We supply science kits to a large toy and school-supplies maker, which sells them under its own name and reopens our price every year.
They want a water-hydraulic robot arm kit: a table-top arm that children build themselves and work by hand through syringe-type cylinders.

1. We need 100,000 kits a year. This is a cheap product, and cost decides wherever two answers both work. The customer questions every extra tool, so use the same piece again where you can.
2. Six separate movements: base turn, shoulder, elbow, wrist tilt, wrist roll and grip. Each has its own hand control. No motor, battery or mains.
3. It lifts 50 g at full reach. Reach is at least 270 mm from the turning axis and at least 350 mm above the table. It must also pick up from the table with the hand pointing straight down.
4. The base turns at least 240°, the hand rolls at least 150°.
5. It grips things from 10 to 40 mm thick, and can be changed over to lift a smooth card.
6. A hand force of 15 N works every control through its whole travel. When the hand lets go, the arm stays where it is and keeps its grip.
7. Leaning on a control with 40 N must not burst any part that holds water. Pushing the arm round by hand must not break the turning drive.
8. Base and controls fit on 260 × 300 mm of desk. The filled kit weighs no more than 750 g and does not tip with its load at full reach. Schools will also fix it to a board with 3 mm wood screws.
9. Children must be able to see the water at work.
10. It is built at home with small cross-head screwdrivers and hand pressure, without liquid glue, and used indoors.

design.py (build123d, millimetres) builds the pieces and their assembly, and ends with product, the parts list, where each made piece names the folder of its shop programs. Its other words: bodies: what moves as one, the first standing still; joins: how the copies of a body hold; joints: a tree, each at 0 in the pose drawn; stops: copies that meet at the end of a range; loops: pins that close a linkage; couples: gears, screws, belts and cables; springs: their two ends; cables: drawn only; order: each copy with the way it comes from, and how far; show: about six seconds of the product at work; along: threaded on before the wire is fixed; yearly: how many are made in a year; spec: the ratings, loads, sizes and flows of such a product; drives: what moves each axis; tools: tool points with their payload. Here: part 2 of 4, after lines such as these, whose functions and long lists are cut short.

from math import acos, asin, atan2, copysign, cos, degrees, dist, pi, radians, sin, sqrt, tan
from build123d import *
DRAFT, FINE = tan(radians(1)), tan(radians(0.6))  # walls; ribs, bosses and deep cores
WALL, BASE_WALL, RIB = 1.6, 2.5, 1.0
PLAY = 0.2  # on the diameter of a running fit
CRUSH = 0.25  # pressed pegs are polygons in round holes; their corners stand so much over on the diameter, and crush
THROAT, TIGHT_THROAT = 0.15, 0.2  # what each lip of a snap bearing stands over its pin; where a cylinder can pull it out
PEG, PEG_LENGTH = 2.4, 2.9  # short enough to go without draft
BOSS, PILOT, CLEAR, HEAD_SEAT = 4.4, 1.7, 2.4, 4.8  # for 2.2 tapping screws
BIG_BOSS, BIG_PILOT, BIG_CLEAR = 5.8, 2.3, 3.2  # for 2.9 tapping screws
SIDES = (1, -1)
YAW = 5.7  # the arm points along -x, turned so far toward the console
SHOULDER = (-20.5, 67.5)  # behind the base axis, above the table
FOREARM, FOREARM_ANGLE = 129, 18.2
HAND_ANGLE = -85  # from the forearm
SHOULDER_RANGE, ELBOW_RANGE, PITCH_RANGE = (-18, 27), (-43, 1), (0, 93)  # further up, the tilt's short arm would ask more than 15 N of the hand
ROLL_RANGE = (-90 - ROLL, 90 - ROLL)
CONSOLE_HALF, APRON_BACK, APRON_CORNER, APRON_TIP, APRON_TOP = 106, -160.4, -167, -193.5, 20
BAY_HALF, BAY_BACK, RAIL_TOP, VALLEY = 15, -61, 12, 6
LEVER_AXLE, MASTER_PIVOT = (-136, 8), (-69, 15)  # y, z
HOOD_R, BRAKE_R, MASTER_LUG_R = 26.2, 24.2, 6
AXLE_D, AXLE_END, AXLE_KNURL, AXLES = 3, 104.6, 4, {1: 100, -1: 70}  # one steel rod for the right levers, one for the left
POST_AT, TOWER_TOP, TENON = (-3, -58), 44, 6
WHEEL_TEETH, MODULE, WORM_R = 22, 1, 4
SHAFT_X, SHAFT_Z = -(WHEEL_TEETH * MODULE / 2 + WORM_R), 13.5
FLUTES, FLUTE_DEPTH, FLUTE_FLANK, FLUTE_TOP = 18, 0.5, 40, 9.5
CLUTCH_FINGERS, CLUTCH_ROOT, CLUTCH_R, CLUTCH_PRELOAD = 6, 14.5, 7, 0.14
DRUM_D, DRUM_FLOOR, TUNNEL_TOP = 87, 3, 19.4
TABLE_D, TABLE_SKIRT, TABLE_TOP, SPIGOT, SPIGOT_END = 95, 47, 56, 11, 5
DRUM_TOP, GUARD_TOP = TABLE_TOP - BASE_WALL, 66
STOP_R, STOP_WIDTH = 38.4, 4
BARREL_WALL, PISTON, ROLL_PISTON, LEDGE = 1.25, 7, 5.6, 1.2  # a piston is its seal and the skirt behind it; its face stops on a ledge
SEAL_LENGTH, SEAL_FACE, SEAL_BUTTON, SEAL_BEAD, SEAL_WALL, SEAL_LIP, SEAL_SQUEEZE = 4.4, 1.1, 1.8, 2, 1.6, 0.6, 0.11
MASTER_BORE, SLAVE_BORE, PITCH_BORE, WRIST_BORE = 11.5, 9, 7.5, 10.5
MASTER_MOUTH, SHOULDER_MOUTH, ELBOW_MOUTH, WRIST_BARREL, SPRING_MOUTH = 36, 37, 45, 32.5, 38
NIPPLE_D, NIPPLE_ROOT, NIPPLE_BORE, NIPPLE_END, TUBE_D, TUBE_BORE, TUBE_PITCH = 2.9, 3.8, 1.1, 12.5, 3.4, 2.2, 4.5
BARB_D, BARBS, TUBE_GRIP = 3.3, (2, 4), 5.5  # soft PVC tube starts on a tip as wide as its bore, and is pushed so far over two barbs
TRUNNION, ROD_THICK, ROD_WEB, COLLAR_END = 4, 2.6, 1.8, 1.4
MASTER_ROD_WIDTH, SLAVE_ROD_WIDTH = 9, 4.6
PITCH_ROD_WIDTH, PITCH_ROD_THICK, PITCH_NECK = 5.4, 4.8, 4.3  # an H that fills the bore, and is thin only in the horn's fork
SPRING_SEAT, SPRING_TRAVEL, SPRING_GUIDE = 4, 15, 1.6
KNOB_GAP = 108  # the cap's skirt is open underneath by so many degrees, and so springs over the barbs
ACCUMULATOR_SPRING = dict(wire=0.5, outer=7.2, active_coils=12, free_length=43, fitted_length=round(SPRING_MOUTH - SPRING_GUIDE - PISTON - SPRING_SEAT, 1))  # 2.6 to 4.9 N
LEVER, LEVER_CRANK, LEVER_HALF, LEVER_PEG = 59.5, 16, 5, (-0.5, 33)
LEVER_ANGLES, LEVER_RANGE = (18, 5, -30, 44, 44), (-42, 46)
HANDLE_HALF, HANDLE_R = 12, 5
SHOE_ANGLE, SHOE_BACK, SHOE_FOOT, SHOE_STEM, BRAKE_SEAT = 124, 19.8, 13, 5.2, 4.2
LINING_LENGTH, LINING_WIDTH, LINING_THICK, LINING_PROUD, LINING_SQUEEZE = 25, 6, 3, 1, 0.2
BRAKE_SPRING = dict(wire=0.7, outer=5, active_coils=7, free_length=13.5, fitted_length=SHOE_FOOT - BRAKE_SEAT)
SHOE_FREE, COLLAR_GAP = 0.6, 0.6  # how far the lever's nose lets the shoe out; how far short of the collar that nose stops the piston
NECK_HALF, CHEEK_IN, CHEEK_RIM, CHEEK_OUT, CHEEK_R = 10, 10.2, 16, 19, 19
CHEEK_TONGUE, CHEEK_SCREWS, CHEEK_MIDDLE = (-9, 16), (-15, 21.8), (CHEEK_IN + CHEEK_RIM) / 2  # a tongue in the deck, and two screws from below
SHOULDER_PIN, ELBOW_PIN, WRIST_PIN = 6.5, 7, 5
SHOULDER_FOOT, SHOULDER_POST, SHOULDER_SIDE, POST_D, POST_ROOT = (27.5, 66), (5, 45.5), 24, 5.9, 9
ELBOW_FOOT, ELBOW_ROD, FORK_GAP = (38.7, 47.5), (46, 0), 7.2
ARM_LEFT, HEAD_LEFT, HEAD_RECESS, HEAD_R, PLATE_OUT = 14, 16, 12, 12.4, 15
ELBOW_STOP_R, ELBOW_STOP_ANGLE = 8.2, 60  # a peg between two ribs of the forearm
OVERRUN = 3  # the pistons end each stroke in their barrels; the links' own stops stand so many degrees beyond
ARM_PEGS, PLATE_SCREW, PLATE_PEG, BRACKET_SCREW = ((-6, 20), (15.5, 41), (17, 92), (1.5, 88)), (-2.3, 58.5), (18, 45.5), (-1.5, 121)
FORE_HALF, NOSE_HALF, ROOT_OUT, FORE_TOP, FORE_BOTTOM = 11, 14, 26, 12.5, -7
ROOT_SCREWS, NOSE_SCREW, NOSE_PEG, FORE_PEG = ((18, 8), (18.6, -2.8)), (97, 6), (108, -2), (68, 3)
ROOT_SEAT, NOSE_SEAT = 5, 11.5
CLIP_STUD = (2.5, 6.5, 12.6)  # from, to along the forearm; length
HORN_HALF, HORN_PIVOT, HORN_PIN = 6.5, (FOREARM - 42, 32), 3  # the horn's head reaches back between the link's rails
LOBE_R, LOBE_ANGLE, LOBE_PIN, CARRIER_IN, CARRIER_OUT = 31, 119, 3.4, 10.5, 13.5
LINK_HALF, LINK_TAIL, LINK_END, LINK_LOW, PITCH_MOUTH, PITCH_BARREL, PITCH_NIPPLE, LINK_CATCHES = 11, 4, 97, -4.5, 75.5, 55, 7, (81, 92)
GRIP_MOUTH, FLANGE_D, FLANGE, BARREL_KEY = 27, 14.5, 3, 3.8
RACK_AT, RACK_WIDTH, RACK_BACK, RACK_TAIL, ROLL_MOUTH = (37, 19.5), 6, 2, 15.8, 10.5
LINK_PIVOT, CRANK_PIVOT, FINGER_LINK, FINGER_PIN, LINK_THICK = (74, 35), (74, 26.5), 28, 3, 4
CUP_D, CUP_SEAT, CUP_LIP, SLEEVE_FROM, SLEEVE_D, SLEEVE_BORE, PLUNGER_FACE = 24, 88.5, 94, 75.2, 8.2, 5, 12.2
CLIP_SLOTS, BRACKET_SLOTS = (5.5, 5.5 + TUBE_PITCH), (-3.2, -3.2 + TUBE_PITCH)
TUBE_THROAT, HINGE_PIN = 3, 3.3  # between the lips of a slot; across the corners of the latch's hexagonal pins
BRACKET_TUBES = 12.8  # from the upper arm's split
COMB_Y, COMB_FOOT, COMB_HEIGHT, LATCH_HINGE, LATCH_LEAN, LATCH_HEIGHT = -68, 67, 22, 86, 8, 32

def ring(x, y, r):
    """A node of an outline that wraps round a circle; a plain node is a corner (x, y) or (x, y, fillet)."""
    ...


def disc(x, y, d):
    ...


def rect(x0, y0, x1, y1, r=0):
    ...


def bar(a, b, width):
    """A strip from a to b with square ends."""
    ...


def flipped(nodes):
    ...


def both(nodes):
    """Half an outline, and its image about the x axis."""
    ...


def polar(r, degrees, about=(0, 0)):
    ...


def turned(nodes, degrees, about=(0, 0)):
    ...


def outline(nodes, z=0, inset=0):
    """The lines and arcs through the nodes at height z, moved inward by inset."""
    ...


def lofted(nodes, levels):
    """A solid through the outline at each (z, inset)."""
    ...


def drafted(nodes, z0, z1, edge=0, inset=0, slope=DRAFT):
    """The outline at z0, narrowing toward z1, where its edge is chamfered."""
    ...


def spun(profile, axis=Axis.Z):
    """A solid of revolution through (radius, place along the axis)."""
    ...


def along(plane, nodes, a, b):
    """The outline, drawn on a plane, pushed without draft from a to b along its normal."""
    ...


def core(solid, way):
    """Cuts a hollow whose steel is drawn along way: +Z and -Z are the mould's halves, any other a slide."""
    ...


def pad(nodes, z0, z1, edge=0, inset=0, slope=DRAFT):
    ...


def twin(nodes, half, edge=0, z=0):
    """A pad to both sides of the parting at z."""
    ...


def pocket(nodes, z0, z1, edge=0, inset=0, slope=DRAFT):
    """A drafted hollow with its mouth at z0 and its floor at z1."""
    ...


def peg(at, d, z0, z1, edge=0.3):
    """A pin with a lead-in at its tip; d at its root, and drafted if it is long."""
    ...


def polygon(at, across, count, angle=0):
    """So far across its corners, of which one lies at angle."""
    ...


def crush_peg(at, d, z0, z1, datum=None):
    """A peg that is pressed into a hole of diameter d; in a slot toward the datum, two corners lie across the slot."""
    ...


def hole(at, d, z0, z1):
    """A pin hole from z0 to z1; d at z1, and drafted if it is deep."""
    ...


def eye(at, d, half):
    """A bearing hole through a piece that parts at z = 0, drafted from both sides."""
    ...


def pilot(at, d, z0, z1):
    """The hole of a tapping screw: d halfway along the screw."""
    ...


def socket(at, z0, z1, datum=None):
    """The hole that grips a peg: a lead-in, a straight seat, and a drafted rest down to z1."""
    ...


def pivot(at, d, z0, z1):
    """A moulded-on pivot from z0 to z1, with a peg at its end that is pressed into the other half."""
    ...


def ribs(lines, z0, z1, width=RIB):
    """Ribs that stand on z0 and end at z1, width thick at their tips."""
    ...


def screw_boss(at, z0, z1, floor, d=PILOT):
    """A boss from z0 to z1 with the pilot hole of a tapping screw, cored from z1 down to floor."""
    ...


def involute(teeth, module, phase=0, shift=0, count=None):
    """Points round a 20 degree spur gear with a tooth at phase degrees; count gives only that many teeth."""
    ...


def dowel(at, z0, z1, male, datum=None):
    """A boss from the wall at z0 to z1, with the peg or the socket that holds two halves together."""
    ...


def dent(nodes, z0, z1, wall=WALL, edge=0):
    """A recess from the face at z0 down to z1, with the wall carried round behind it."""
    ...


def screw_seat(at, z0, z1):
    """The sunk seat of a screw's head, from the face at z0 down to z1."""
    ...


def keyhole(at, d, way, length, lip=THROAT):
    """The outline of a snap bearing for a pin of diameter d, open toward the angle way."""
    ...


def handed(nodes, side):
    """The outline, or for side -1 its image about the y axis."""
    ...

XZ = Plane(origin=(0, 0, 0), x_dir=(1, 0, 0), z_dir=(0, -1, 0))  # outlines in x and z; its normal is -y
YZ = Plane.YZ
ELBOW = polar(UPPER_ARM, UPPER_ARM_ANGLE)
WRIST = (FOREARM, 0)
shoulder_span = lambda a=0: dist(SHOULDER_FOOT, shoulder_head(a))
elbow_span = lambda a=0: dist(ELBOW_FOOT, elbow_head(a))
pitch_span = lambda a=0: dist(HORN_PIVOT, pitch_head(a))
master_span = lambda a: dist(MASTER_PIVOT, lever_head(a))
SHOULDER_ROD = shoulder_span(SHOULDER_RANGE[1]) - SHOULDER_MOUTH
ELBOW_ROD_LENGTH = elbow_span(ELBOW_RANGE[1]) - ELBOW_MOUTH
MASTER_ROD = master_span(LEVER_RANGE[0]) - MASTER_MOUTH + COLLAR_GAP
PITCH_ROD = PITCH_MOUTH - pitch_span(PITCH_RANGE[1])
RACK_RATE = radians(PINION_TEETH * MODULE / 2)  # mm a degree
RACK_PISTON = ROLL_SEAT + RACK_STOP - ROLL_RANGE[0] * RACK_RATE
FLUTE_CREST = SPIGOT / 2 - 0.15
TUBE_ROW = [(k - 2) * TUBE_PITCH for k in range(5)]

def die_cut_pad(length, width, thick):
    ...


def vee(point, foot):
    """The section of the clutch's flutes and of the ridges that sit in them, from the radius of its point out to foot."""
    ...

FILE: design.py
def make_worm_wheel():
    low, high, top, tips = SHAFT_Z - 2.5, SHAFT_Z + 2.5, TUNNEL_TOP - 0.2, SPIGOT_END + 0.15
    bore, point = (SPIGOT + PLAY) / 2, FLUTE_CREST - FLUTE_DEPTH - CLUTCH_PRELOAD
    lead_in = spun([(point - 0.1, tips), (bore + 1, tips), (bore + 1, FLUTE_TOP - 0.5), (bore, FLUTE_TOP - 0.5), (point - 0.1, FLUTE_TOP - 2.5)])
    with BuildPart() as wheel:
        add(along(Plane.XY, involute(WHEEL_TEETH, MODULE, 180 / WHEEL_TEETH - YAW), low, high))
        pad(disc(0, 0, 18.8), high, top)
        pocket(disc(0, 0, 2 * CLUTCH_R + 1.4), top, top - 1.4)
        pad(disc(0, 0, 2 * CLUTCH_R), low, tips, slope=FINE)
        core(spun([(CLUTCH_R + 0.05, CLUTCH_ROOT), (CLUTCH_R + 1.15, CLUTCH_ROOT), (CLUTCH_R + 1.25, low), (CLUTCH_R, low)]), "-Z")
        core(lofted(disc(0, 0, 2 * bore), [(top - 1.4, -0.35), (top - 1.7, 0), (tips, 0.12)]), "+Z")
        add([Rot(0, 0, 360 / CLUTCH_FINGERS * k) * (along(Plane.XY, vee(point, bore), tips, FLUTE_TOP) & lead_in) for k in range(CLUTCH_FINGERS)])
        core([drafted(turned(rect(bore - 0.4, -0.7, CLUTCH_R + 0.4, 0.7), 360 / CLUTCH_FINGERS * (k + 0.5)), tips, CLUTCH_ROOT, slope=FINE) for k in range(CLUTCH_FINGERS)], "-Z")
    return wheel.part


def make_turntable():
    """x points along the arm, y to its left."""
    under, crown = DRUM_TOP, TABLE_D - 3.4
    with BuildPart() as table:
        pad(disc(0, 0, TABLE_D), TABLE_SKIRT, TABLE_SKIRT + 4, 0.6)
        pad(disc(0, 0, crown), TABLE_SKIRT + 3, TABLE_TOP, 0.8)
        guard = spun([(crown / 2 - 2.4, TABLE_TOP - 1), (crown / 2 - 0.3, TABLE_TOP - 1), (crown / 2 - 0.6, GUARD_TOP), (crown / 2 - 2.1, GUARD_TOP)])
        add(guard & along(YZ, [(-21, TABLE_TOP - 1), (-13, GUARD_TOP), (13, GUARD_TOP), (21, TABLE_TOP - 1)], -50, 0))
        for side in SIDES:  # the lugs that the shoulder barrel snaps into
            x, y, foot = SHOULDER_FOOT[0], -SHOULDER_SIDE + side * FORK_GAP, TABLE_SKIRT + 3.3
            lug = drafted(rect(10, y - side * 0.3, 40, y + side * 3), foot, 75)
            add(lug & along(XZ, [(14, foot), (x + 4.2, foot), (x + 3.8, 71.5, 1.5), (x - 4.5, 71.5, 2)], 0, 40))
            pad(rect(x - 4.6, y + side * 2, x - 2.6, y + side * 5), foot, 68, 0.4)
            core(along(XZ, keyhole(SHOULDER_FOOT, TRUNNION, 90, 6, TIGHT_THROAT), -y + side, -y - side * 3.5), "+Z")
        core(lofted(disc(0, 0, TABLE_D - 3.6), [(TABLE_SKIRT, 0), (TABLE_SKIRT + 1.6, 0.1), (TABLE_SKIRT + 2.4, 2.1), (under, 2.3)]), "-Z")
        ribs([(polar(5, a), polar(34, a)) for a in range(0, 360, 60)], under + 0.2, TABLE_SKIRT, 1.4)
        add(spun([(0, SPIGOT_END), (FLUTE_CREST - 0.3, SPIGOT_END), (FLUTE_CREST, SPIGOT_END + 0.3), (SPIGOT / 2, TUNNEL_TOP - 0.2), (SPIGOT / 2 + 0.5, under), (0, under)]))
        core([drafted(turned(vee(FLUTE_CREST - FLUTE_DEPTH, SPIGOT / 2), 360 / FLUTES * k), SPIGOT_END, FLUTE_TOP, slope=FINE) for k in range(FLUTES)], "-Z")
        pocket(disc(0, 0, SPIGOT - 2.2), TABLE_TOP, SPIGOT_END + 9.5)
        pilot((0, 0), BIG_PILOT, SPIGOT_END, SPIGOT_END + 9.5)
        pad(rect(STOP_R - 2, -STOP_WIDTH / 2, STOP_R + 1.6, STOP_WIDTH / 2), under, TABLE_SKIRT, slope=FINE)
        for side in SIDES:
            x0, x1 = (SHOULDER[0] + u for u in CHEEK_TONGUE)
            for u in CHEEK_SCREWS:
                hole((SHOULDER[0] + u, side * CHEEK_MIDDLE), CLEAR, under, TABLE_TOP)
            pocket(rect(x0 - 0.1, side * (CHEEK_IN - 0.1), x1 + 0.1, side * (CHEEK_IN + 3.1)), TABLE_TOP, under, slope=0)
            pad(rect(x0 - 4, side * (CHEEK_RIM + 0.3), x1 + 9, side * (CHEEK_RIM + 1.6)), TABLE_TOP, TABLE_TOP + 1.2)
        pocket(rect(-31, -SHOULDER_SIDE + 0.5, 22, -SHOULDER_SIDE + 3.5), TABLE_TOP + 0.5, under - 0.5)  # the slots beside the cheeks
        pocket(rect(-27, SHOULDER_SIDE - 2, -9, SHOULDER_SIDE + 0.5), TABLE_TOP + 0.5, under - 0.5)
    return table.part


# ---------------------------------------------------------------- tube guides
def make_tube_post():
    """x toward the turntable, y up from the tower's top."""
    top = COMB_FOOT + 7 - TOWER_TOP
    with BuildPart() as post:
        twin([(-4.6, 0), (4.6, 0), (4.6, top - 8), (3.6, top - 4), (-4.6, top - 4)], 4.6, 0.6)
        for at in ((0, 4.2), (3, top - 8)):
            twin(disc(*at, 8), 6, 0.4)
        for side in SIDES:
            pocket([(-3, 9.6), (3, 9.6), (3, top - 13.4), (-0.6, top - 12), (-2, top - 7), (-3, top - 7)], side * 5, side * 0.8)
            for at in ((0, 4.2), (3, top - 8)):
                pocket(disc(*at, 5), side * 6, side * 0.8)
        add(XZ * drafted(polygon((0, 0), TENON + CRUSH, 8), -0.5, 7.5, 0.4, slope=FINE))
        core(spun([(0, -7.5), (1.7, -7.5), (1.5, 0), (0, 0)], Axis.Y), "-Y")
        add(XZ * drafted(both([(-4.5, 2.5), (-3, 3 + CRUSH / 2), (-1.5, 2.5)]), 5 - top, -5.5 - top, 0.4, slope=0))  # the comb's blade, with two edges that crush
    return post.part

def tube_slots(row, y0, y1, z_top):
    """Slots along y, open toward +z, in which the tubes lie behind two lips with their centres at z = 0."""
    lip = [(TUBE_THROAT / 2, 1), (TUBE_D / 2 + 0.05, z_top)]
    for x in row:
        core(along(XZ, turned([ring(0, 0, TUBE_D / 2), *lip, *handed(lip, -1)[::-1]], 0, (x, 0)), -y1, -y0), "+Z")


def make_tube_comb():
    """y up from its foot, z toward the operator from the tubes' centres."""
    half, back = TUBE_ROW[-1] + 2.9, COMB_Y - 2 - POST_AT[1] + 3
    with BuildPart() as comb:
        pad(rect(-half, 0, half, COMB_HEIGHT), -1.4, 2.6)
        pad(rect(-half, 0, half, COMB_HEIGHT), -1.4, -3.4)
        pad(rect(-4.6, 3, 4.6, 14.5), -3, back - 3.1, 0.6)
        core(along(XZ, rect(-3, back + 2.8, 3, -3.5), -3, -13), "-Y")
        tube_slots(TUBE_ROW, -1, COMB_HEIGHT + 1, 3)
        core(along(XZ, rect(-3, back - 1.5, 3, back + 1.5), -3, -13), "-Y")
        for side in SIDES:
            add(along(YZ, polygon((LATCH_HINGE - COMB_FOOT, -1.4), HINGE_PIN, 6), side * (half - 0.5), side * (half + 3.4)))
    return comb.part


def make_tube_latch():
    """y up from its hinge, z toward the operator; its snap bearings are hexagons, which click round on the pins and hold it where it is set."""
    inner, outer = TUBE_ROW[-1] + 3.1, TUBE_ROW[-1] + 7.8
    frame = both([(-6, -inner), (-4, -outer), (LATCH_HEIGHT - 3, -outer), (LATCH_HEIGHT, -outer + 3)])
    jaw = [(HINGE_PIN / 2 - 0.15, -0.55), (HINGE_PIN / 2 + 0.7, -4.5)]
    bearing = [*polygon((0, 0), HINGE_PIN + 0.1, 6, -LATCH_LEAN)[:4], *handed(jaw, -1), *jaw[::-1]]
    with BuildPart() as latch:
        twin(turned(frame, 90), 3.6, 0.8)
        for side in SIDES:
            pocket(rect(-inner - 0.07, -8, inner + 0.07, LATCH_HEIGHT - 8), side * 4, 0)
            pocket(rect(side * (inner + 1.3), 4, side * (outer - 1.4), LATCH_HEIGHT - 4), -4, 2)
            core(along(YZ, bearing, side * (inner - 1), side * (outer + 1)), "-Z")
        with Locations((0, 0, 1.4)):
            tube_slots(TUBE_ROW, LATCH_HEIGHT - 9, LATCH_HEIGHT + 1, 3)
    return latch.part


def make_tube_clip():
    """A hairpin whose scalloped jaws spring over the five tubes and pinch them a little; z along the tubes."""
    half = TUBE_ROW[-1] + 3.4
    with BuildPart() as clip:
        twin(rect(-half, -3.1, half, 3.1, 1), 2.2, 0.3)
        for side in SIDES:
            pocket(both([(TUBE_ROW[0], 0.7), (half - 1, 0.7), (half + 0.4, 1.8)]), side * 2.2, 0)
            for x in TUBE_ROW:
                pocket(disc(x, 0, TUBE_D - 0.1), side * 2.2, 0)
    return clip.part


def make_forearm_clip():
    """y along the forearm, z up from the tubes' centres, x to the left of the split."""
    width = CLIP_STUD[1] - CLIP_STUD[0]
    with BuildPart() as clip:
        pad(rect(-CLIP_STUD[2] - 2.4, -4.4, CLIP_SLOTS[1] + 3.4, 4.4, 1), -3.1, 2.2, 0.8)
        tube_slots(CLIP_SLOTS, -5, 5, 3)
        flank = lambda x, proud=-0.05: (x, width / 2 + x * FINE - proud)  # of the stud; two pairs of ribs crush on it
        crush_ribs = [node for x in (2.5 - CLIP_STUD[2], -2.5) for node in (flank(x - 0.4), flank(x, CRUSH / 2), flank(x + 0.4))]
        pocket(both([flank(-CLIP_STUD[2] - 0.05), *crush_ribs, flank(0.1)]), -3.1, -0.1, slope=0)
    return clip.part


# ---------------------------------------------------------------- cylinders: all along x, the mouth toward +x
def barbed(tip, way=1):
    """The outline of a nipple from its shoulder to its tip, as (radius, place)."""
    barbs = [(d / 2, tip - way * back) for back in BARBS[::-1] for d in (NIPPLE_D, BARB_D)]
    return [(NIPPLE_ROOT / 2, tip - way * TUBE_GRIP), (NIPPLE_D / 2, tip - way * TUBE_GRIP), *barbs, (NIPPLE_D / 2, tip - way * 0.6), (TUBE_BORE / 2, tip), (0, tip)]


def nipple(at, way=(0, 1, 0)):
    """Adds a tube nipple that leaves the bore's axis at x = at, and gives its passage."""
    place, end = Plane((at, 0, 0), z_dir=way), NIPPLE_END
    body = place * spun([(0, 0), (NIPPLE_ROOT / 2 + 0.1 * way[2], 0), *barbed(end)])
    add(body)
    if way[2]:  # along the mould's pull, two slides close round the barbs
        for side, drawn in zip(SIDES, ("+Y", "-Y")):
            core(along(Plane.XY, rect(at - 3, 0, at + 3, side * 3), end - TUBE_GRIP, end).cut(body), drawn)
    return place * spun([(0, 0), (NIPPLE_BORE / 2 - 0.03, 0), (NIPPLE_BORE / 2 - 0.03, end - 3.4), (NIPPLE_BORE / 2, end), (0, end)])


def barrel(bore, mouth, floor, trunnion=0, ports={"+Y": (0, 1, 0)}, seat=None, slit=180):
    """A barrel that pivots about z at the origin; the piston stops at floor, a spring stands on seat, and the collar snaps over three barbs, away from its slit."""
    r, out = bore / 2, bore / 2 + BARREL_WALL
    foot = [(r - 1.8, seat), (r - 0.8, seat), (r - 0.7, floor)] if seat else [(r - LEDGE - 0.1, min(floor - 0.6, 4.2)), (r - LEDGE, floor)]
    with BuildPart() as body:
        add(spun([(0, -3.2), (2.6, -3.2), (3.8, -1.5), (out, min((seat or floor) - 1.4, 3.4)), (out, mouth), (0, mouth)], Axis.X))
        if trunnion:
            twin(disc(0, 0, 5.2), trunnion, 0.2)
            for side in SIDES:
                peg((0, 0), TRUNNION, side * trunnion, side * (trunnion + 2.6))
                pocket(disc(0, 0, 1.9), side * (trunnion + 2.6), side * 4.4)
        passages = {drawn: nipple(0, way) for drawn, way in ports.items()}
        barb = [(mouth - 3.6, out - 0.5), (mouth - 1.4, out - 0.5), (mouth - 1.4, out - 0.1), (mouth - 3, out + 0.6), (mouth - 3.6, out + 0.6)]
        add([Rot(slit + a, 0, 0) * along(Plane.XY, barb, -1.5, 1.5) for a in (90, 180, 270)])
        core(spun([(0, -1.6), (1.7, -1.6), *foot, (r, floor), (r, mouth - 0.6), (r + 0.25, mouth), (0, mouth)], Axis.X), "+X")
        for drawn, passage in passages.items():
            core(passage, drawn)
    return body.part


def make_master_barrel():
    return barrel(MASTER_BORE, MASTER_MOUTH, master_span(LEVER_RANGE[1]) - MASTER_ROD - PISTON, 10.8)


def make_shoulder_barrel():
    return barrel(SLAVE_BORE, SHOULDER_MOUTH, shoulder_span(SHOULDER_RANGE[0]) - SHOULDER_ROD - PISTON, FORK_GAP - 0.2, slit=90)


def make_elbow_barrel():
    return barrel(SLAVE_BORE, ELBOW_MOUTH, elbow_span(ELBOW_RANGE[0]) - ELBOW_ROD_LENGTH - PISTON, FORK_GAP - 0.2, slit=90)


def make_accumulator_barrel():
    return barrel(SLAVE_BORE, SPRING_MOUTH, SPRING_MOUTH - SPRING_GUIDE - PISTON - SPRING_TRAVEL, ports={"+Y": (0, 1, 0), "+Z": (0, 0, 1)}, seat=SPRING_SEAT)


def make_pitch_barrel():
    """The mouth at the origin, the nipple straight back along -x."""
    r, out, end = PITCH_BORE / 2, PITCH_BORE / 2 + BARREL_WALL, -PITCH_BARREL
    floor = PITCH_MOUTH - pitch_span() - PITCH_ROD - PISTON
    with BuildPart() as body:
        add(spun([*barbed(end - PITCH_NIPPLE, -1)[::-1], (NIPPLE_ROOT / 2, end - 1), (out - 0.8, end), (out, end + 0.8), (out, -1.5), (out + 1.5, -1.5), (out + 1.5, 0), (0, 0)], Axis.X))
        core(spun([(0, end + 1), (r - LEDGE, floor), (r, floor), (r, -0.6), (r + 0.25, 0), (0, 0)], Axis.X), "+X")
        core(spun([(0, end - PITCH_NIPPLE), (NIPPLE_BORE / 2, end - PITCH_NIPPLE), (NIPPLE_BORE / 2 - 0.04, end + 1.5), (0, end + 1.5)], Axis.X), "-X")
    return body.part


def make_wrist_barrel():
    """For roll and gripper: the mouth and its flange at the origin."""
    r, out, end = WRIST_BORE / 2, WRIST_BORE / 2 + BARREL_WALL, -WRIST_BARREL
    floor = ROLL_MOUTH - RACK_PISTON - ROLL_RANGE[1] * RACK_RATE - ROLL_PISTON
    with BuildPart() as body:
        add(spun([(0, end), (out - 2.2, end + 0.2), (out, end + 2.4), (out, -FLANGE), (FLANGE_D / 2, -FLANGE), (FLANGE_D / 2, -0.4), (FLANGE_D / 2 - 0.4, 0), (0, 0)], Axis.X))
        pad(rect(-FLANGE - 1.4, r + 0.6, 0.4 - FLANGE, FLANGE_D / 2 - 0.1), -BARREL_KEY / 2, BARREL_KEY / 2, slope=0)  # a key against turning
        passage = nipple(end + 3)
        core(spun([(0, end + 1.4), (r - 2, end + 1.5), (r - LEDGE, floor), (r, floor), (r, -0.6), (r + 0.25, 0), (0, 0)], Axis.X), "+X")
        core(passage, "+Y")
    return body.part


def seal_seat(bore):
    """The radii of the button that a seal snaps over, and of the seal's lip."""
    button = bore / 2 - min(SEAL_WALL, bore / 4) * (1 - SEAL_SQUEEZE)
    return button, button - min(SEAL_LIP, button / 3)


def button(bore, face, way=1):
    """The outline of the button and its neck, as (radius, place), inside a seal whose face lies at face and whose back lies toward way."""
    r, lip = seal_seat(bore)
    neck, front, back = min(1.6, lip - 0.1), SEAL_FACE, SEAL_FACE + SEAL_BUTTON
    return [(radius, face + way * depth) for radius, depth in ((0, front), (r - 0.3, front + 0.07), (r, front + 0.35), (r, back - 0.06), (neck, back), (neck, SEAL_LENGTH))]


def piston(bore, back, length=PISTON):
    """The button of a seal, and a skirt that guides it in the bore; its back lies at x = back, its face toward -x."""
    r, face = bore / 2 - PLAY / 2, back - length
    add(spun([*button(bore, face), (r - 0.2, face + SEAL_LENGTH + 0.08), (r, face + SEAL_LENGTH + 0.3), (r, back - 0.08), (1.2, back), (0, back)], Axis.X))


def piston_seal(bore):
    """Along z from its open back: one bead that seals, over the button, and one behind it that wipes."""
    (button_r, lip), r = seal_seat(bore), bore / 2
    waist, crest, bead = r - 0.25, button_r + min(SEAL_WALL, bore / 4), SEAL_LENGTH - SEAL_BEAD
    roof, floor = SEAL_LENGTH - SEAL_FACE, SEAL_LENGTH - SEAL_FACE - SEAL_BUTTON
    outside = [(waist, 0), ring(r - 0.5, 0.6, 0.5), (waist, 1.4), ring(crest - 0.8, bead, 0.8), (waist, bead + 0.9), (waist - 0.02, SEAL_LENGTH, 0.3)]
    inside = [(0, SEAL_LENGTH), (0, roof), (button_r, roof), (button_r, floor), (lip, floor), (lip, 0.4), (lip + 0.3, 0)]
    with BuildPart() as seal:
        add(Solid.revolve(XZ * Face(Wire(outline(outside + inside))), 360, Axis.Z))
    return seal.part


def make_master_seal():
    return piston_seal(MASTER_BORE)


def make_slave_seal():
    return piston_seal(SLAVE_BORE)


def make_pitch_seal():
    return piston_seal(PITCH_BORE)


def make_wrist_seal():
    return piston_seal(WRIST_BORE)


def make_plunger_seal():
    return piston_seal(SLEEVE_BORE)


def stem(nodes, groove=None, thick=ROD_THICK):
    twin(nodes, thick / 2)
    for side in SIDES if groove else ():
        pocket(groove, side * thick, side * ROD_WEB / 2)


def make_master_rod():
    half = MASTER_ROD_WIDTH / 2
    with BuildPart() as rod:
        stem([ring(0, 0, 3.4), (-9, half, 6), (-MASTER_ROD - 0.5, half), (-MASTER_ROD - 0.5, -half), (-9, -half, 6)], rect(-MASTER_ROD + 1, 1.3 - half, -10, half - 1.3, 1))
        piston(MASTER_BORE, -MASTER_ROD)
        pocket(disc(0, 0, FINGER_PIN + PLAY + 0.04), 1.5, -1.5, slope=FINE)
    return rod.part


def slave_stem(length):
    half = SLAVE_ROD_WIDTH / 2
    stem(rect(-length - 0.5, -half, -1, half), rect(-length + 1, 1.2 - half, -5, half - 1.2))


def make_shoulder_rod():
    with BuildPart() as rod:
        slave_stem(SHOULDER_ROD)
        piston(SLAVE_BORE, -SHOULDER_ROD)
        twin(disc(0, 0, 8.6), 8, 0.8)
        core(lofted(disc(0, 0, POST_D + PLAY), [(-8, -0.45), (-7.4, 0), (6.6, 14 * FINE)]), "-Z")
    return rod.part


def make_elbow_rod():
    with BuildPart() as rod:
        slave_stem(ELBOW_ROD_LENGTH)
        piston(SLAVE_BORE, -ELBOW_ROD_LENGTH)
        twin(disc(0, 0, 5.4), 1.8)
        for side in SIDES:
            peg((0, 0), FINGER_PIN + 0.1, 0, side * 9)
    return rod.part


def make_pitch_rod():
    """It alone keeps link and barrel in line with the horn."""
    half = PITCH_ROD_WIDTH / 2
    with BuildPart() as rod:
        stem(rect(-PITCH_ROD - 0.5, -half, -PITCH_NECK, half), rect(-PITCH_ROD + 1, WALL - half, -PITCH_NECK - WALL, half - WALL), PITCH_ROD_THICK)
        piston(PITCH_BORE, -PITCH_ROD)
        twin([ring(0, 0, 2.8), (-PITCH_NECK - 0.5, half - 0.4), (-PITCH_NECK - 0.5, 0.4 - half)], ROD_THICK / 2 + 0.1)
        for side in SIDES:
            peg((0, 0), HORN_PIN, 0, side * 4.4)
    return rod.part


def make_accumulator_plunger():
    """The piston's back at the origin; a cross behind it rests on the cap."""
    with BuildPart() as rod:
        stem(rect(-0.5, -4.1, SPRING_GUIDE, 4.1))
        twin(rect(-0.5, -0.8, SPRING_GUIDE, 0.8), 4.2)
        piston(SLAVE_BORE, 0)
    return rod.part


def collar_body(bore, wall):
    """Along z, with the barrel's mouth at z = 0 and windows for its three barbs."""
    inner = bore + 2 * BARREL_WALL + PLAY
    pad(disc(0, 0, inner + 2 * wall + 0.2), -5.2, COLLAR_END, 0.4)
    core(lofted(disc(0, 0, inner), [(-5.2, -0.4), (-4.6, -0.1), (0, 0)]), "-Z")
    for angle, way in ((0, "+X"), (90, "+Y"), (180, "-X")):
        core(Rot(0, 0, angle) * along(YZ, rect(-1.7, -3.7, 1.7, -1.2), inner / 2 - 1, inner / 2 + wall + 2), way)


def collar(bore, across, deep):
    """For a rod that measures so much across the slit and along it."""
    with BuildPart() as body:
        collar_body(bore, 1.3)
        pocket(rect(-across / 2 - 0.25, -bore, across / 2 + 0.25, deep / 2 + 0.25), -5.2, COLLAR_END)  # slit: it goes onto the rod from the side
        for side in SIDES:
            pad(rect(side * (bore / 2 + 2), -3.8, side * (bore / 2 + 3.4), -2), -5.2, 0.6)
    return body.part


def make_master_collar():
    return collar(MASTER_BORE, ROD_THICK, MASTER_ROD_WIDTH)


def make_slave_collar():
    """Its slit opens along the trunnions, so that it guides the rod both ways in the plane of its swing."""
    return collar(SLAVE_BORE, SLAVE_ROD_WIDTH, ROD_THICK)


def make_accumulator_knob():
    with BuildPart() as knob:
        collar_body(SLAVE_BORE, 2.2)
        pocket([(0, 0), *(polar(16, side * KNOB_GAP / 2 - 90) for side in SIDES)], -5.2, 0, slope=4 * DRAFT)
        hole((0, 0), 4.4, 0, COLLAR_END)  # vents the piston's back
        for side in SIDES:
            pad(rect(side * 7, 2.2, side * 10, 4), -5.2, 1)
            pad(disc(side * 4.4, 0.5, 3.2), COLLAR_END, 6.5, 0.6)
            pad(rect(side * 2, -6, side * 3.2, -2), COLLAR_END, 5)
        pad(rect(-0.6, 2.6, 0.6, 6.8), COLLAR_END, 4)
    return knob.part


# ---------------------------------------------------------------- levers: y along the lever, x toward the arm
def lever(side):
    neck, guide, hub = LEVER - HANDLE_R + 1.6, (SHOE_STEM + PLAY) / 2, BAY_HALF - WALL - 0.3
    shank = [ring(0, 0, 5), (5, 22, 8), (4.6, 30), (3, neck - 4), (2.2, neck - 3), (2.2, neck + 2), (-2.2, neck + 2), (-2.2, neck - 3), (-3.4, neck - 4), (-5.6, 27), (-5.6, 18)]
    rest, lip, edge = APRON_TOP - LEVER_AXLE[1], BRAKE_R - LINING_PROUD + SHOE_FREE, LINING_WIDTH / 2 + 0.2
    hook = [(12, edge), (SHOE_BACK - 1.1, edge), (SHOE_BACK - 1.1, edge + 1.1), (lip, edge + 1.1), (lip, edge), (lip + 1.8, edge)]
    nose = turned(flipped(hook), SHOE_ANGLE) + turned([(-24.1, rest), (-27.5, rest), (-27.5, rest + 2), (-19, rest + 11)], LEVER_RANGE[0])
    with BuildPart() as half:
        pad(shank, 0, side * LEVER_HALF, 0.9)
        pad(nose, 0, side * (LEVER_HALF - 0.4), 0.4)  # lands on the apron at the end of the back stroke, and hooks over the brake shoe
        pad(turned(rect(1, -guide - 1.5, SHOE_BACK - 1, guide + 1.5), SHOE_ANGLE), 0, side * (guide + 1.6), 0.4)
        pad(rect(-5.8, BRAKE_R + 2.2, 4.9, BRAKE_R + 4.6), 0, side * (LEVER_HALF + 2), 0.6)
        pad(disc(0, 0, 9), 0, side * hub, 0.4)
        pad(rect(-2, neck + 0.2, 2, neck + 4), 0, side * (LEVER_HALF + 1.4), 0.4)  # the head that the handle closes round
        pocket([(-3.8, 26.6), (-0.8, 26.6), (2.8, 29), (1.4, neck - 5.5), (-1.8, neck - 5.5)], 0, side * (LEVER_HALF - 1.5))
        pocket([(-7.2, 26.4), (-6.6, 21), (-4.8, 21), (-5, 27.2)], 0, side * (LEVER_HALF - 2))
        pocket(turned([(-28, rest - 4), (-23, rest - 4), (-23, rest - 0.5), (-25.4, rest + 6), (-28, rest + 6)], LEVER_RANGE[0]), 0, side * 1.9)  # the notch in the nose
        pocket([(-7, 33), (-4.3, 35.5), (-2.9, neck - 5), (-5, neck - 3.5)], 0, side * 1.8)  # the flute up its front
        pocket(rect(-0.8, neck - 4, 0.8, neck + 2.8), 0, side * (LEVER_HALF - 1.5))
        pocket(disc(0, 0, 5.6), 0, side * 10.4, 0.9)
        core(lofted(disc(0, 0, AXLE_D + PLAY), [(side * hub, -0.9), (side * (hub - 0.9), 0), (side * 10.4, 0)]), "+Z" if side > 0 else "-Z")  # its mouth draws the hub onto the axle against the brake
        pocket([ring(0, LEVER_CRANK, 4.2), (2.4, 5.2), (9, 2), (9, 30), (5.2, 28), (0, 24)], 0, side * (ROD_THICK / 2 + 0.2))
        pocket([(-3, 20.6), (3.2, 20.6), (3, 25), (-3.4, 25)], side * 6, side * 3)
        pocket([(1.6, 6), (3.4, 6), (3.4, 12), (-2, 11.6)], side * 8, side * 3)
        pocket(turned(rect(BRAKE_SEAT, -guide, SHOE_BACK, guide), SHOE_ANGLE), 0, side * guide, slope=0)
        if side > 0:
            pivot((0, LEVER_CRANK), FINGER_PIN - 0.06, 1.5, -1.5)
            dowel(LEVER_PEG, 4, 0, True)
        else:
            socket((0, LEVER_CRANK), -1.5, -LEVER_HALF)
            pad(rect(-4, LEVER_PEG[1] - 3, 3, LEVER_PEG[1] + 3), -4, 0)  # a bridge from wall to wall, which the pressed peg can't split
            socket(LEVER_PEG, 0, -3.6)
    return half.part


def make_lever_right():
    return lever(1)


def make_lever_left():
    return lever(-1)


def make_handle_half():
    """Along x, open toward -z; a peg at one end and a socket at the other, so that two make a handle."""
    shape = lambda w: [(HANDLE_HALF - w, 0), (HANDLE_HALF - w, HANDLE_R - 0.7 - w, 3.2 - w), (6, HANDLE_R + 0.2 - w, 12 - w)]
    whole = lambda w: Solid.revolve(Face(Wire(outline([*shape(w), (0, HANDLE_R - 0.6 - w, 18), *handed(shape(w), -1)[::-1]]))), 180, Axis.X)
    with BuildPart() as half:
        add(whole(0))
        core(whole(1.3), "-Z")
        add([along(Plane.XY, rect(side * 6.6, -4, side * 11.4, 4), 0, 4) & whole(0.6) for side in SIDES])
        add(along(Plane.XY, rect(-7, 0.65, 7, 1.75), 0, 5) & whole(0.6))
        crush_peg((8.6, 0), 2, 0, -2.2)
        hole((-8.6, 0), 2, 0, 2.5)
        pocket(rect(-LEVER_HALF - 0.05, -6, LEVER_HALF + 0.05, -2), 0, 2.25)
        pocket(rect(-6.5, -3.25, 6.5, 0.65), 0, 2.05)
    return half.part


def make_brake_shoe():
    """z outward from the lever's axle. Its bar presses the lining under both hoods, its stem slides in the lever, and its apron hides the spring's guide."""
    half, front, bed = SHOE_STEM / 2, SHOE_STEM / 2 + 1.8, BRAKE_R - LINING_THICK
    lip, end, rim = LINING_WIDTH / 2 - LINING_SQUEEZE, LINING_LENGTH / 2, BRAKE_R - LINING_PROUD
    with BuildPart() as shoe:
        pad(rect(-lip - 1.3, -end, lip + 1.3, end), SHOE_BACK, rim)
        pad(rect(2, -LEVER_HALF, front + 1.4, LEVER_HALF), SHOE_BACK, bed)
        pocket(rect(-lip, -end - 1, lip, end + 1), rim, bed, slope=0)  # the lining is squeezed into this channel by two thirds of its thickness
        pad(rect(-half, -half, half, half), SHOE_BACK, SHOE_FOOT, 0.3, slope=FINE)
        pad(rect(front, -LEVER_HALF, front + 1.4, LEVER_HALF), SHOE_BACK, 6, slope=FINE)
        pad(rect(front + 1, -0.8, front + 4, 0.8), SHOE_BACK, 7, slope=FINE)
        pocket(disc(0, 0, 2.6), SHOE_FOOT, SHOE_BACK)
    return shoe.part


def make_brake_lining():
    return die_cut_pad(LINING_LENGTH, LINING_WIDTH, LINING_THICK)


def coil(spring):
    with BuildPart() as tube:
        with BuildSketch():
            Circle(spring["outer"] / 2)
            Circle(spring["outer"] / 2 - spring["wire"], mode=Mode.SUBTRACT)
        extrude(amount=spring["fitted_length"])
    return tube.part


def make_brake_spring():
    return coil(BRAKE_SPRING)


def make_accumulator_spring():
    return coil(ACCUMULATOR_SPRING)


# ---------------------------------------------------------------- shoulder and upper arm: the shoulder's axis at the origin
def cheek(side):
    foot = TABLE_TOP - SHOULDER[1]
    plate = [(-CHEEK_R, foot), (32, foot), (32, foot + 3), (26.5, foot + 5.5), ring(0, 0, CHEEK_R - 0.1)]
    with BuildPart() as body:
        pad(plate, side * CHEEK_IN, side * CHEEK_RIM, 1)
        pad([(-14, foot + 2), (20, foot + 2), ring(0, 0, 14)], side * (CHEEK_RIM - 1), side * CHEEK_OUT, 1.2)
        pocket(plate[:1] + [(29.5, foot)] + plate[-1:], side * CHEEK_IN, side * (CHEEK_RIM - WALL), 0.4, WALL)
        pocket([(-14, foot + 2), (20, foot + 2), ring(0, 0, 14)], side * CHEEK_IN, side * (CHEEK_OUT - WALL), 0.6, WALL + 0.1)
        dent(disc(0, 0, 14), side * CHEEK_OUT, side * (CHEEK_OUT - 1.5))
        pad(disc(0, 0, SHOULDER_PIN + 3.6), side * (CHEEK_OUT - 2), side * CHEEK_IN)
        hole((0, 0), SHOULDER_PIN + PLAY, side * CHEEK_OUT, side * CHEEK_IN)
        for x in CHEEK_SCREWS:
            pad(rect(x - BOSS / 2 - 0.4, foot + 1, x + BOSS / 2 + 0.4, foot + 9.2), side * (CHEEK_RIM - 1.2), side * CHEEK_IN)
            core(XZ * drafted(disc(x, side * CHEEK_MIDDLE, PILOT + 8 * FINE), -foot, -foot - 7.8, slope=FINE), "-Y")
        add(along(Plane.XY, rect(CHEEK_TONGUE[0], foot - BASE_WALL + 0.2, CHEEK_TONGUE[1], foot + 0.5), side * CHEEK_IN, side * (CHEEK_IN + 3)))
    return body.part


def make_cheek_right():
    return cheek(1)


def make_cheek_left():
    return cheek(-1)


ARM_NECK = [ring(0, 0, 11.2), (18, 17, 8), (22.2, 36, 6), (22.2, 42), (-9, 42), (-16.6, -2.6, 3)]
ARM_WAIST = [(22.5, 30), (23, 99), (-5, 99), (-7, 58, 20), (-11.4, 30)]
# The elbow's tube is laid from the side into this slot, which leads it in a wide bend through the front wall onto its nipple; the fork plate shuts it
TUBE_WAY = [(25, 49), (25, 55.5), (20.2, 57.5), (18.4, 66), (9.4, 78), (7, 78), (7, 72), (13, 64.5), (15.4, 55.5), (20, 50.2)]


def upper_arm_inside(side):
    """What both shells have: the shoulder's bearing, the recess in the neck and the pegs."""
    pad(disc(0, 0, SHOULDER_PIN + 3.6), side * (NECK_HALF - 1), 0, slope=FINE)
    ribs([(polar(4.5, a), polar(10.3, a)) for a in (240, 300)], side * (NECK_HALF - 1), 0)
    hole((0, 0), SHOULDER_PIN + PLAY / 2, side * NECK_HALF, 0)
    dent(rect(0.5, 13, 11, 28, 1), side * NECK_HALF, side * 5)
    for at in ARM_PEGS:
        dowel(at, side * ((NECK_HALF if side > 0 or at[1] < 30 else ARM_LEFT) - 1), 0, side > 0, ARM_PEGS[1])


def make_upper_arm_left():
    waist = [ARM_WAIST[0], (23, 104), (12, 116), (-5, 101, 4), *ARM_WAIST[3:]]
    head = [(23.2, 101), ring(*ELBOW, HEAD_R), (-2, 104)]
    ramp = lambda w: along(YZ, [(27 + w, 1), (27 + w, w - NECK_HALF), (37 + w / 2, w - ARM_LEFT - 1), (130, w - ARM_LEFT - 1), (130, 1)], -20, 50)
    lug = [(18, 37), ring(*ELBOW_FOOT, 8.5), (18, 62)]
    with BuildPart() as shell:
        pad(ARM_NECK, 0, -NECK_HALF, 1.2)
        add(drafted(waist, 0, -ARM_LEFT, 2.5) & ramp(0))
        pad(head, 0, -HEAD_LEFT, 1.8)
        pad(lug, 0, -ARM_LEFT + 1.5, 1)
        pad([ring(*BRACKET_SCREW, 2.6), (6, 113), (8, 123)], 0, -9, slope=FINE)
        pad([(-7.1, 70), (-6.1, 90), (-4.6, 90), (-5.6, 70)], 0, -3, 0.4)  # the strip on its back
        pocket(rect(23, 30, 52, 68), 0, -FORK_GAP)
        pocket(ARM_NECK, 0, WALL - NECK_HALF, 0.6, WALL)
        core(drafted(waist, 0, WALL - ARM_LEFT, 1.8, WALL) & ramp(WALL), "+Z")
        pocket(head, 0, WALL - HEAD_LEFT, 1.2, WALL)
        pocket([(24, 39.4), ring(*ELBOW_FOOT, 7), (24, 57.6)], -FORK_GAP, 3 - ARM_LEFT)
        upper_arm_inside(-1)
        # elbow bearing, with the recess of the pin's head
        dent(disc(*ELBOW, 14.6), -HEAD_LEFT, -HEAD_RECESS)
        pad(disc(*ELBOW, ELBOW_PIN + 3.6), 1 - HEAD_RECESS, 0, slope=FINE)
        ribs([(polar(4.6, a, ELBOW), polar(HEAD_R - 1.1, a, ELBOW)) for a in (0, 60, 120)], 1 - HEAD_LEFT, 0)
        hole(ELBOW, ELBOW_PIN + PLAY / 2, 0, -HEAD_RECESS)
        stop = polar(ELBOW_STOP_R, ELBOW_STOP_ANGLE, ELBOW)
        pad(disc(*stop, 3.4), 1 - HEAD_LEFT, 0, slope=FINE)
        peg(stop, 2.8, 0, 3)
        pocket(disc(*ELBOW, 14.6), -HEAD_LEFT - 0.6, -HEAD_RECESS)
        # the elbow cylinder's left bearing, and the way of its tube
        pocket(rect(19.5, TUBE_WAY[0][1], *TUBE_WAY[1]), 0, -TUBE_D / 2 - 0.6)
        pad(disc(*ELBOW_FOOT, TRUNNION + 3), 2.5 - ARM_LEFT, -FORK_GAP)
        hole(ELBOW_FOOT, TRUNNION + PLAY, -FORK_GAP, -FORK_GAP - 3)
        pocket(disc(*ELBOW_FOOT, 8), -ARM_LEFT, 2 - ARM_LEFT)
        dent(rect(4, 46, 12.5, 91, 1), -ARM_LEFT, 2.2 - ARM_LEFT, edge=1.6)
        pocket(rect(7, 60, 9.4, 83), -ARM_LEFT, 4.5 - ARM_LEFT)
        ribs([((-6, PLATE_SCREW[1]), (-4, PLATE_SCREW[1]))], 2 - ARM_LEFT, 0, 3)
        screw_boss(PLATE_SCREW, 1 - ARM_LEFT, NECK_HALF - WALL, 1)
        pilot(BRACKET_SCREW, PILOT, 0, -7.5)
        pocket([(2.6, 117), (2.6, 121), (1, 119.5)], 0, -7)
    return shell.part


def make_upper_arm_right():
    with BuildPart() as shell:
        pad(ARM_NECK, 0, NECK_HALF, 1.2)
        pad(ARM_WAIST, 0, NECK_HALF, 1.5)
        pocket(ARM_NECK, 0, NECK_HALF - WALL, 0.6, WALL)
        pocket(ARM_WAIST, 0, NECK_HALF - WALL, 0.9, WALL)
        upper_arm_inside(1)
        pocket(rect(7, 68, 9.4, 88), NECK_HALF + 1, NECK_HALF - 2)
        pocket(TUBE_WAY, NECK_HALF, 0)
        hole(PLATE_SCREW, CLEAR, NECK_HALF, NECK_HALF - WALL)
        # the post of the shoulder rod: its thick root stands on ribs, and passes through the fork plate
        foot, tip = SHOULDER_SIDE - 8.2, SHOULDER_SIDE + 5.8
        pad(disc(*SHOULDER_POST, POST_ROOT - 1), NECK_HALF - 1, 1)
        ribs([(SHOULDER_POST, end) for end in ((21.4, SHOULDER_POST[1]), (-8, SHOULDER_POST[1]), (SHOULDER_POST[0], 28.6), (SHOULDER_POST[0], 64))], NECK_HALF - 1.2, 1, 1.2)
        profile = [(0, NECK_HALF), (POST_ROOT / 2, NECK_HALF), (POST_ROOT / 2 - 0.06, foot), (POST_D / 2, foot, 0.5), (POST_D / 2 - 14 * FINE, tip, 0.5), (0, tip)]
        add(Pos(*SHOULDER_POST) * Solid.revolve(XZ * Face(Wire(outline(profile))), 360, Axis.Z))
        pocket(disc(*SHOULDER_POST, 2.8), 1, SHOULDER_SIDE + 2, slope=FINE)
        pad(disc(*PLATE_PEG, PEG + 2.2), NECK_HALF - 1, NECK_HALF - 4.8)
        socket(PLATE_PEG, NECK_HALF, NECK_HALF - 3.4)
    return shell.part

def make_fork_plate():
    """The right side of the elbow cylinder's fork; it sits on the root of the shoulder rod's post."""
    plate = [(-8, 43), (-2, 38, 2), (24, 38), ring(*ELBOW_FOOT, 8.5), (22, 62), (-7.4, 64, 2)]
    with BuildPart() as body:
        pad(plate, NECK_HALF, PLATE_OUT, 1.2)
        pocket(plate, NECK_HALF, PLATE_OUT - WALL, 0.6, WALL)
        pad(disc(*ELBOW_FOOT, TRUNNION + 3.2), PLATE_OUT - 1, FORK_GAP)
        core(lofted(disc(*ELBOW_FOOT, TRUNNION + PLAY), [(FORK_GAP, 0), (FORK_GAP + 3, 0), (PLATE_OUT - 2, 0.2)]), "-Z")
        pocket(disc(*ELBOW_FOOT, 8), PLATE_OUT + 1, PLATE_OUT - 0.5)
        pad([(-6.8, 55), (1.2, 55, 3.4), (1.2, 62.6), (-6.5, 63)], PLATE_OUT - 1, NECK_HALF)
        pocket(disc(*PLATE_SCREW, HEAD_SEAT), PLATE_OUT + 0.5, NECK_HALF + 2)
        hole(PLATE_SCREW, CLEAR, NECK_HALF + 2, NECK_HALF)
        dowel(PLATE_PEG, PLATE_OUT - 1, NECK_HALF, True)
        pad(disc(*SHOULDER_POST, POST_ROOT + 3), PLATE_OUT - 1, NECK_HALF)
        hole(SHOULDER_POST, POST_ROOT + 0.05, NECK_HALF, PLATE_OUT)
    return body.part


def make_tube_bracket():
    eye = (-18.5, 115.2)
    head = [(-8, 122.6), (-25.5, 121.5, 2), (-26.5, 114.5), (-12, 94.5), (-6.6, 99), (-13, 110)]
    frame = [ring(*BRACKET_SCREW, 3.6), *head[1:4], (-11.5, 61), (-9.2, 57.5), (-7.8, 57.5), (-5.3, 97), (-5.3, 101.5), (-11.5, 110), (-8, 116.5)]
    with BuildPart() as bracket:
        pad(frame, 0, 8, 0.8)
        pad([(-9, 123.2), *head[1:3], (-13.2, 96.2), (-7.6, 103), (-11.7, 110), (-9, 114.6)], 0, -7, inset=0.01)
        pad(rect(-8.2, 85.5, BRACKET_SLOTS[1] + 3.3, 92.5, 0.6), 0, BRACKET_TUBES + 3, 0.6)
        pocket([(-5.9, 84), (10, 84), (10, 95), (-5.3, 95)], 0, NECK_HALF + 0.1, slope=FINE)
        pocket([(-10.6, 121.4), (-24.2, 120), (-24.8, 114.9), (-12.9, 98.6), (-9.6, 103.2), (-13.5, 110), (-10.6, 115.2)], -7, 6.4, slope=FINE)
        pocket([(-11.9, 97.6), (-10.3, 93.6), (-10, 64), (-8.9, 64), (-6.8, 97), (-6.8, 101), (-8.2, 102.1)], 0, 6.4, slope=FINE)
        pocket([(-8.9, 121.7), (-8.9, 117.8), (-5.4, 119), (-5.4, 122.4)], 0, 6.4, slope=FINE)
        pad(disc(*eye, 8.4), 7, 9, 0.4)
        pad(disc(*eye, 8.4), 7, -7, slope=FINE)
        pocket(disc(*eye, 5.6), 9, -7)
        pocket(disc(*BRACKET_SCREW, HEAD_SEAT), 8.5, 3.4)
        hole(BRACKET_SCREW, CLEAR, 3.4, 0)
        with Locations((0, 0, BRACKET_TUBES)):
            tube_slots(BRACKET_SLOTS, 85, 93, 3.5)
    return bracket.part


def pivot_pin(d, length, head, high, recess):
    """Along x from the head's underside; hollow for the peg of its cap."""
    bore = d / 2 - 1.3
    with BuildPart() as pin:
        add(spun([(0, -high), (head / 2 - 0.6, -high), (head / 2, 0.6 - high), (head / 2, 0), (d / 2, 0), (d / 2, length - 0.4), (d / 2 - 0.3, length), (0, length)], Axis.X))
        web = length / 3 if recess else 8
        core(spun([(0, web), (bore - 0.25, web), (bore, length - PEG_LENGTH), (bore, length - 0.2), (bore + 0.2, length), (0, length)], Axis.X), "+X")
        if recess:
            core(spun([(0, -high), (recess / 2, -high), (recess / 2 - 0.1, -1.3), (min(bore, recess / 2) - 0.15, -1), (bore - 0.5, web), (0, web)], Axis.X), "-X")
    return pin.part


def pivot_cap(d, head, high, recess, slot=False):
    with BuildPart() as cap:
        pad(disc(0, 0, head), 0, high, 0.6)
        crush_peg((0, 0), d - 2.6, 0, -3)
        if recess:
            pocket(disc(0, 0, recess), high, 1.3)
        if slot:
            ribs([((0, -recess / 2), (0, recess / 2))], 1, high, 1.2)
    return cap.part


def make_shoulder_pin():
    return pivot_pin(SHOULDER_PIN, 2 * CHEEK_OUT - 2.8, 9.4, 6.5, 3.4)


def make_shoulder_cap():
    return pivot_cap(SHOULDER_PIN, 9.4, 6.5, 3.4)


def make_elbow_pin():
    return pivot_pin(ELBOW_PIN, HEAD_RECESS + ROOT_OUT + 0.4, 14, 3.6, 5)


def make_elbow_cap():
    return pivot_cap(ELBOW_PIN, 15.5, 3.6, 10, True)


def make_wrist_pin():
    return pivot_pin(WRIST_PIN, 2 * CARRIER_OUT, 9, 2.2, 0)


def make_wrist_cap():
    return pivot_cap(WRIST_PIN, 9, 2.2, 0)


# ---------------------------------------------------------------- forearm: x from the elbow to the wrist
HORN = [ring(*WRIST, 4.6), (120, 1.6, 2), (115.5, 7.8), (103.4, 19, 3), (101, 26.5, 3), ring(*HORN_PIVOT, 3.8), (92.4, 26.4, 2), (96.6, 19.5, 3), (104, 10.6), (93, 10.6), (93, 1.5), (104, -5.8), (116, -5.4)]
ROD_BOSS = (44.4, -4)


def forearm_shell(side, start, top):
    """The beam from start on, with its nose, the round boss of the elbow rod and the tube guide; top trims it."""
    beam = rect(start, FORE_BOTTOM, 100, FORE_TOP, 1)
    nose = [(100, -8), (116, -8, 1), (116, -2), (101, 14, 2), (87, 14)]
    add(drafted(beam, 0, side * FORE_HALF, 1.8) & top(0))
    pad(nose, 0, side * NOSE_HALF, 1.8)
    pad(disc(*ROD_BOSS, 15), 0, side * (NOSE_HALF + 1), 0.8)
    core(drafted(beam, 0, side * (FORE_HALF - WALL), 1.1, WALL) & top(WALL), "-Z" if side > 0 else "+Z")
    pocket(nose, 0, side * (NOSE_HALF - WALL), 1.1, WALL)
    pocket(disc(*ROD_BOSS, 15), 0, side * (NOSE_HALF + 1 - WALL), 0.3, WALL)
    pocket([(34, -4), (27, -13), (56, -13), (55.5, -4)], 0, side * 8.4)  # the way of rod and collar
    pocket(HORN, 0, side * (HORN_HALF + 0.1), inset=-0.25)
    pad(disc(*ELBOW_ROD, 5.6), side * NOSE_HALF, side * 2, slope=FINE)
    hole(ELBOW_ROD, FINGER_PIN + 0.05, side * 2, side * 12)
    hole(ELBOW_ROD, 2.2, side * (NOSE_HALF + 1), side * 12)
    pad(rect(66, FORE_TOP - 0.5, 78, FORE_TOP + 4.4), 0, side * 1.3)
    pad(rect(63, FORE_TOP + 3.8, 81, FORE_TOP + 5.2), 0, side * 6.5)
    dowel(FORE_PEG, side * (FORE_HALF - 1), 0, side > 0)
    ribs([((FORE_PEG[0], FORE_BOTTOM + 1), (FORE_PEG[0], FORE_PEG[1] - 1.8)), ((FORE_PEG[0], FORE_PEG[1] + 1.8), (FORE_PEG[0], FORE_TOP - 1))], side * (FORE_HALF - 1.2), side * 1)


def make_forearm_right():
    root = [ring(0, 0, FORE_TOP + 0.1), (26, FORE_BOTTOM - 0.2), (33, FORE_BOTTOM - 0.2), (38, FORE_TOP + 0.1)]
    ramp = lambda w: along(XZ, [(-20, 0), (40, 0), (40, FORE_HALF - 3.4 - w), (13 - w / 2, ROOT_OUT + 0.6 - w), (-20, ROOT_OUT + 0.6 - w)], -20, 20)
    whole = lambda w: along(XZ, rect(0, -1, 130, 30), -20, 20)
    with BuildPart() as shell:
        add(drafted(root, 0, ROOT_OUT, 2) & ramp(0))
        forearm_shell(1, 22, whole)
        core(drafted(root, 0, ROOT_OUT - WALL, 1.3, WALL) & ramp(WALL + 0.3), "-Z")
        pad(disc(0, 0, ELBOW_PIN + 3.8), ROOT_OUT - 1, 0, slope=FINE)
        beside = degrees(asin((1.4 + 0.7 + 0.04) / ELBOW_STOP_R)) + OVERRUN
        stops = [ELBOW_STOP_ANGLE - FOREARM_ANGLE - end + side * beside for end, side in zip(ELBOW_RANGE, SIDES)]
        webs = [(polar(4.8, a), polar(11.4, a)) for a in (*stops, 180, 270)]
        add([drafted(bar(*web, 1.9), ROOT_OUT - 1.4, 1, slope=FINE) & ramp(0.8) for web in webs])
        add(drafted(bar((ROOT_SCREWS[0][0], 10), (ROOT_SCREWS[0][0], 11.6), 3.6), ROOT_OUT - 3, 0, slope=FINE) & ramp(0.8))
        hole((0, 0), ELBOW_PIN + PLAY / 2, 0, ROOT_OUT / 2)
        hole((0, 0), ELBOW_PIN + PLAY / 2, ROOT_OUT, ROOT_OUT / 2)
        for at in ROOT_SCREWS:
            add(drafted(disc(*at, BOSS + 0.6), ROOT_OUT, WALL - ROOT_SEAT, slope=FINE) & ramp(0.6).fuse(along(Plane.XY, rect(0, -10, 30, 15), -10, 0)))
            pilot(at, PILOT, WALL - ROOT_SEAT, 14)
        screw_boss(NOSE_SCREW, NOSE_HALF - 1, 1.4 - NOSE_SEAT, 0)
        dowel(NOSE_PEG, NOSE_HALF - 1, -HORN_HALF - 0.1, True)
        pocket(disc(*NOSE_SCREW, 2.8), NOSE_HALF + 0.5, 1.5, slope=FINE)
        pad(rect(CLIP_STUD[0], FORE_TOP - 1.2, CLIP_STUD[1], FORE_TOP + 3), 0, CLIP_STUD[2], slope=FINE)
    return shell.part


def make_forearm_left():
    top = lambda w: along(XZ, [(0, 1), (0, w - ROOT_SEAT), (24 + w / 2, w - ROOT_SEAT), (33 + w / 2, w - FORE_HALF - 1), (130, w - FORE_HALF - 1), (130, 1)], -20, 20)
    with BuildPart() as shell:
        forearm_shell(-1, HEAD_R + 1.6, top)
        for at in ROOT_SCREWS:
            hole(at, CLEAR, -ROOT_SEAT, 0)
        screw_seat(NOSE_SCREW, -NOSE_HALF, -NOSE_SEAT)
        dowel(NOSE_PEG, 1 - NOSE_HALF, -HORN_HALF - 0.1, False)
    return shell.part


def make_wrist_horn():
    """Shut in the forearm's nose: carries the wrist pin, and at its tip the pitch rod."""
    cells = ([(122.6, -3), (122.6, 0.6), (119, 0), (115.6, 4.6), (113, 1.6), (113.6, -3.8)], [(114.6, 6.4), (110.4, 10.4), (107.4, 7), (111.8, 3)], [(109.4, 11.4), (105.4, 15), (103.6, 13), (106.6, 8.6)],
             [(104.4, 16), (101.8, 18.4), (100, 23.5), (97.4, 23.5), (98, 20.2), (102.6, 14.4)], [(101, 9.2), (104.6, 9.2), (109.6, 2.8), (105.4, 1), (104.2, -3.8), (94.6, 2.2), (99.8, 2.6)])
    back, top = HORN_PIVOT[0] - 5, HORN_PIVOT[1] + 5
    with BuildPart() as horn:
        twin(HORN, HORN_HALF, 0.4)
        twin(turned([(3, -2), (6.66, -3.1), (8.45, -5.65), (5.6, -7)], HAND_ANGLE - OVERRUN, WRIST), 2)  # a heel for the carrier's beam
        for side in SIDES:
            for cell in cells:
                pocket(cell, side * (HORN_HALF + 0.2), side * 0.8)
            pocket(rect(back, 24.6, 104, top), side * (HORN_HALF + 0.2), side * 4.3)
        eye(WRIST, WRIST_PIN + PLAY, HORN_HALF)
        pocket(disc(*NOSE_SCREW, BOSS + 0.56), HORN_HALF, -HORN_HALF, slope=FINE)
        pocket(disc(*NOSE_PEG, PEG + 1.6), HORN_HALF, -HORN_HALF, slope=FINE)
        core(along(Plane.XY, keyhole(HORN_PIVOT, HORN_PIN, 80, 5, TIGHT_THROAT), -5, 5), "+Z")
        core(along(Plane.XY, rect(back, 25.4, 104, top), -1.6, 1.6), "+Y")
    return horn.part


LINK_UNDERSIDE = [(4.2, -0.6), (9, 5), (18, 6.6), (28, 6.6), (42, LINK_LOW)]  # the arch clears the horn at the end of the stroke
ROD_GUIDE = rect(PITCH_MOUTH - 2.5, -PITCH_ROD_THICK / 2 - 0.2, PITCH_MOUTH + 0.5, PITCH_ROD_THICK / 2 + 0.2)  # a notch in the link, and one in the clamp
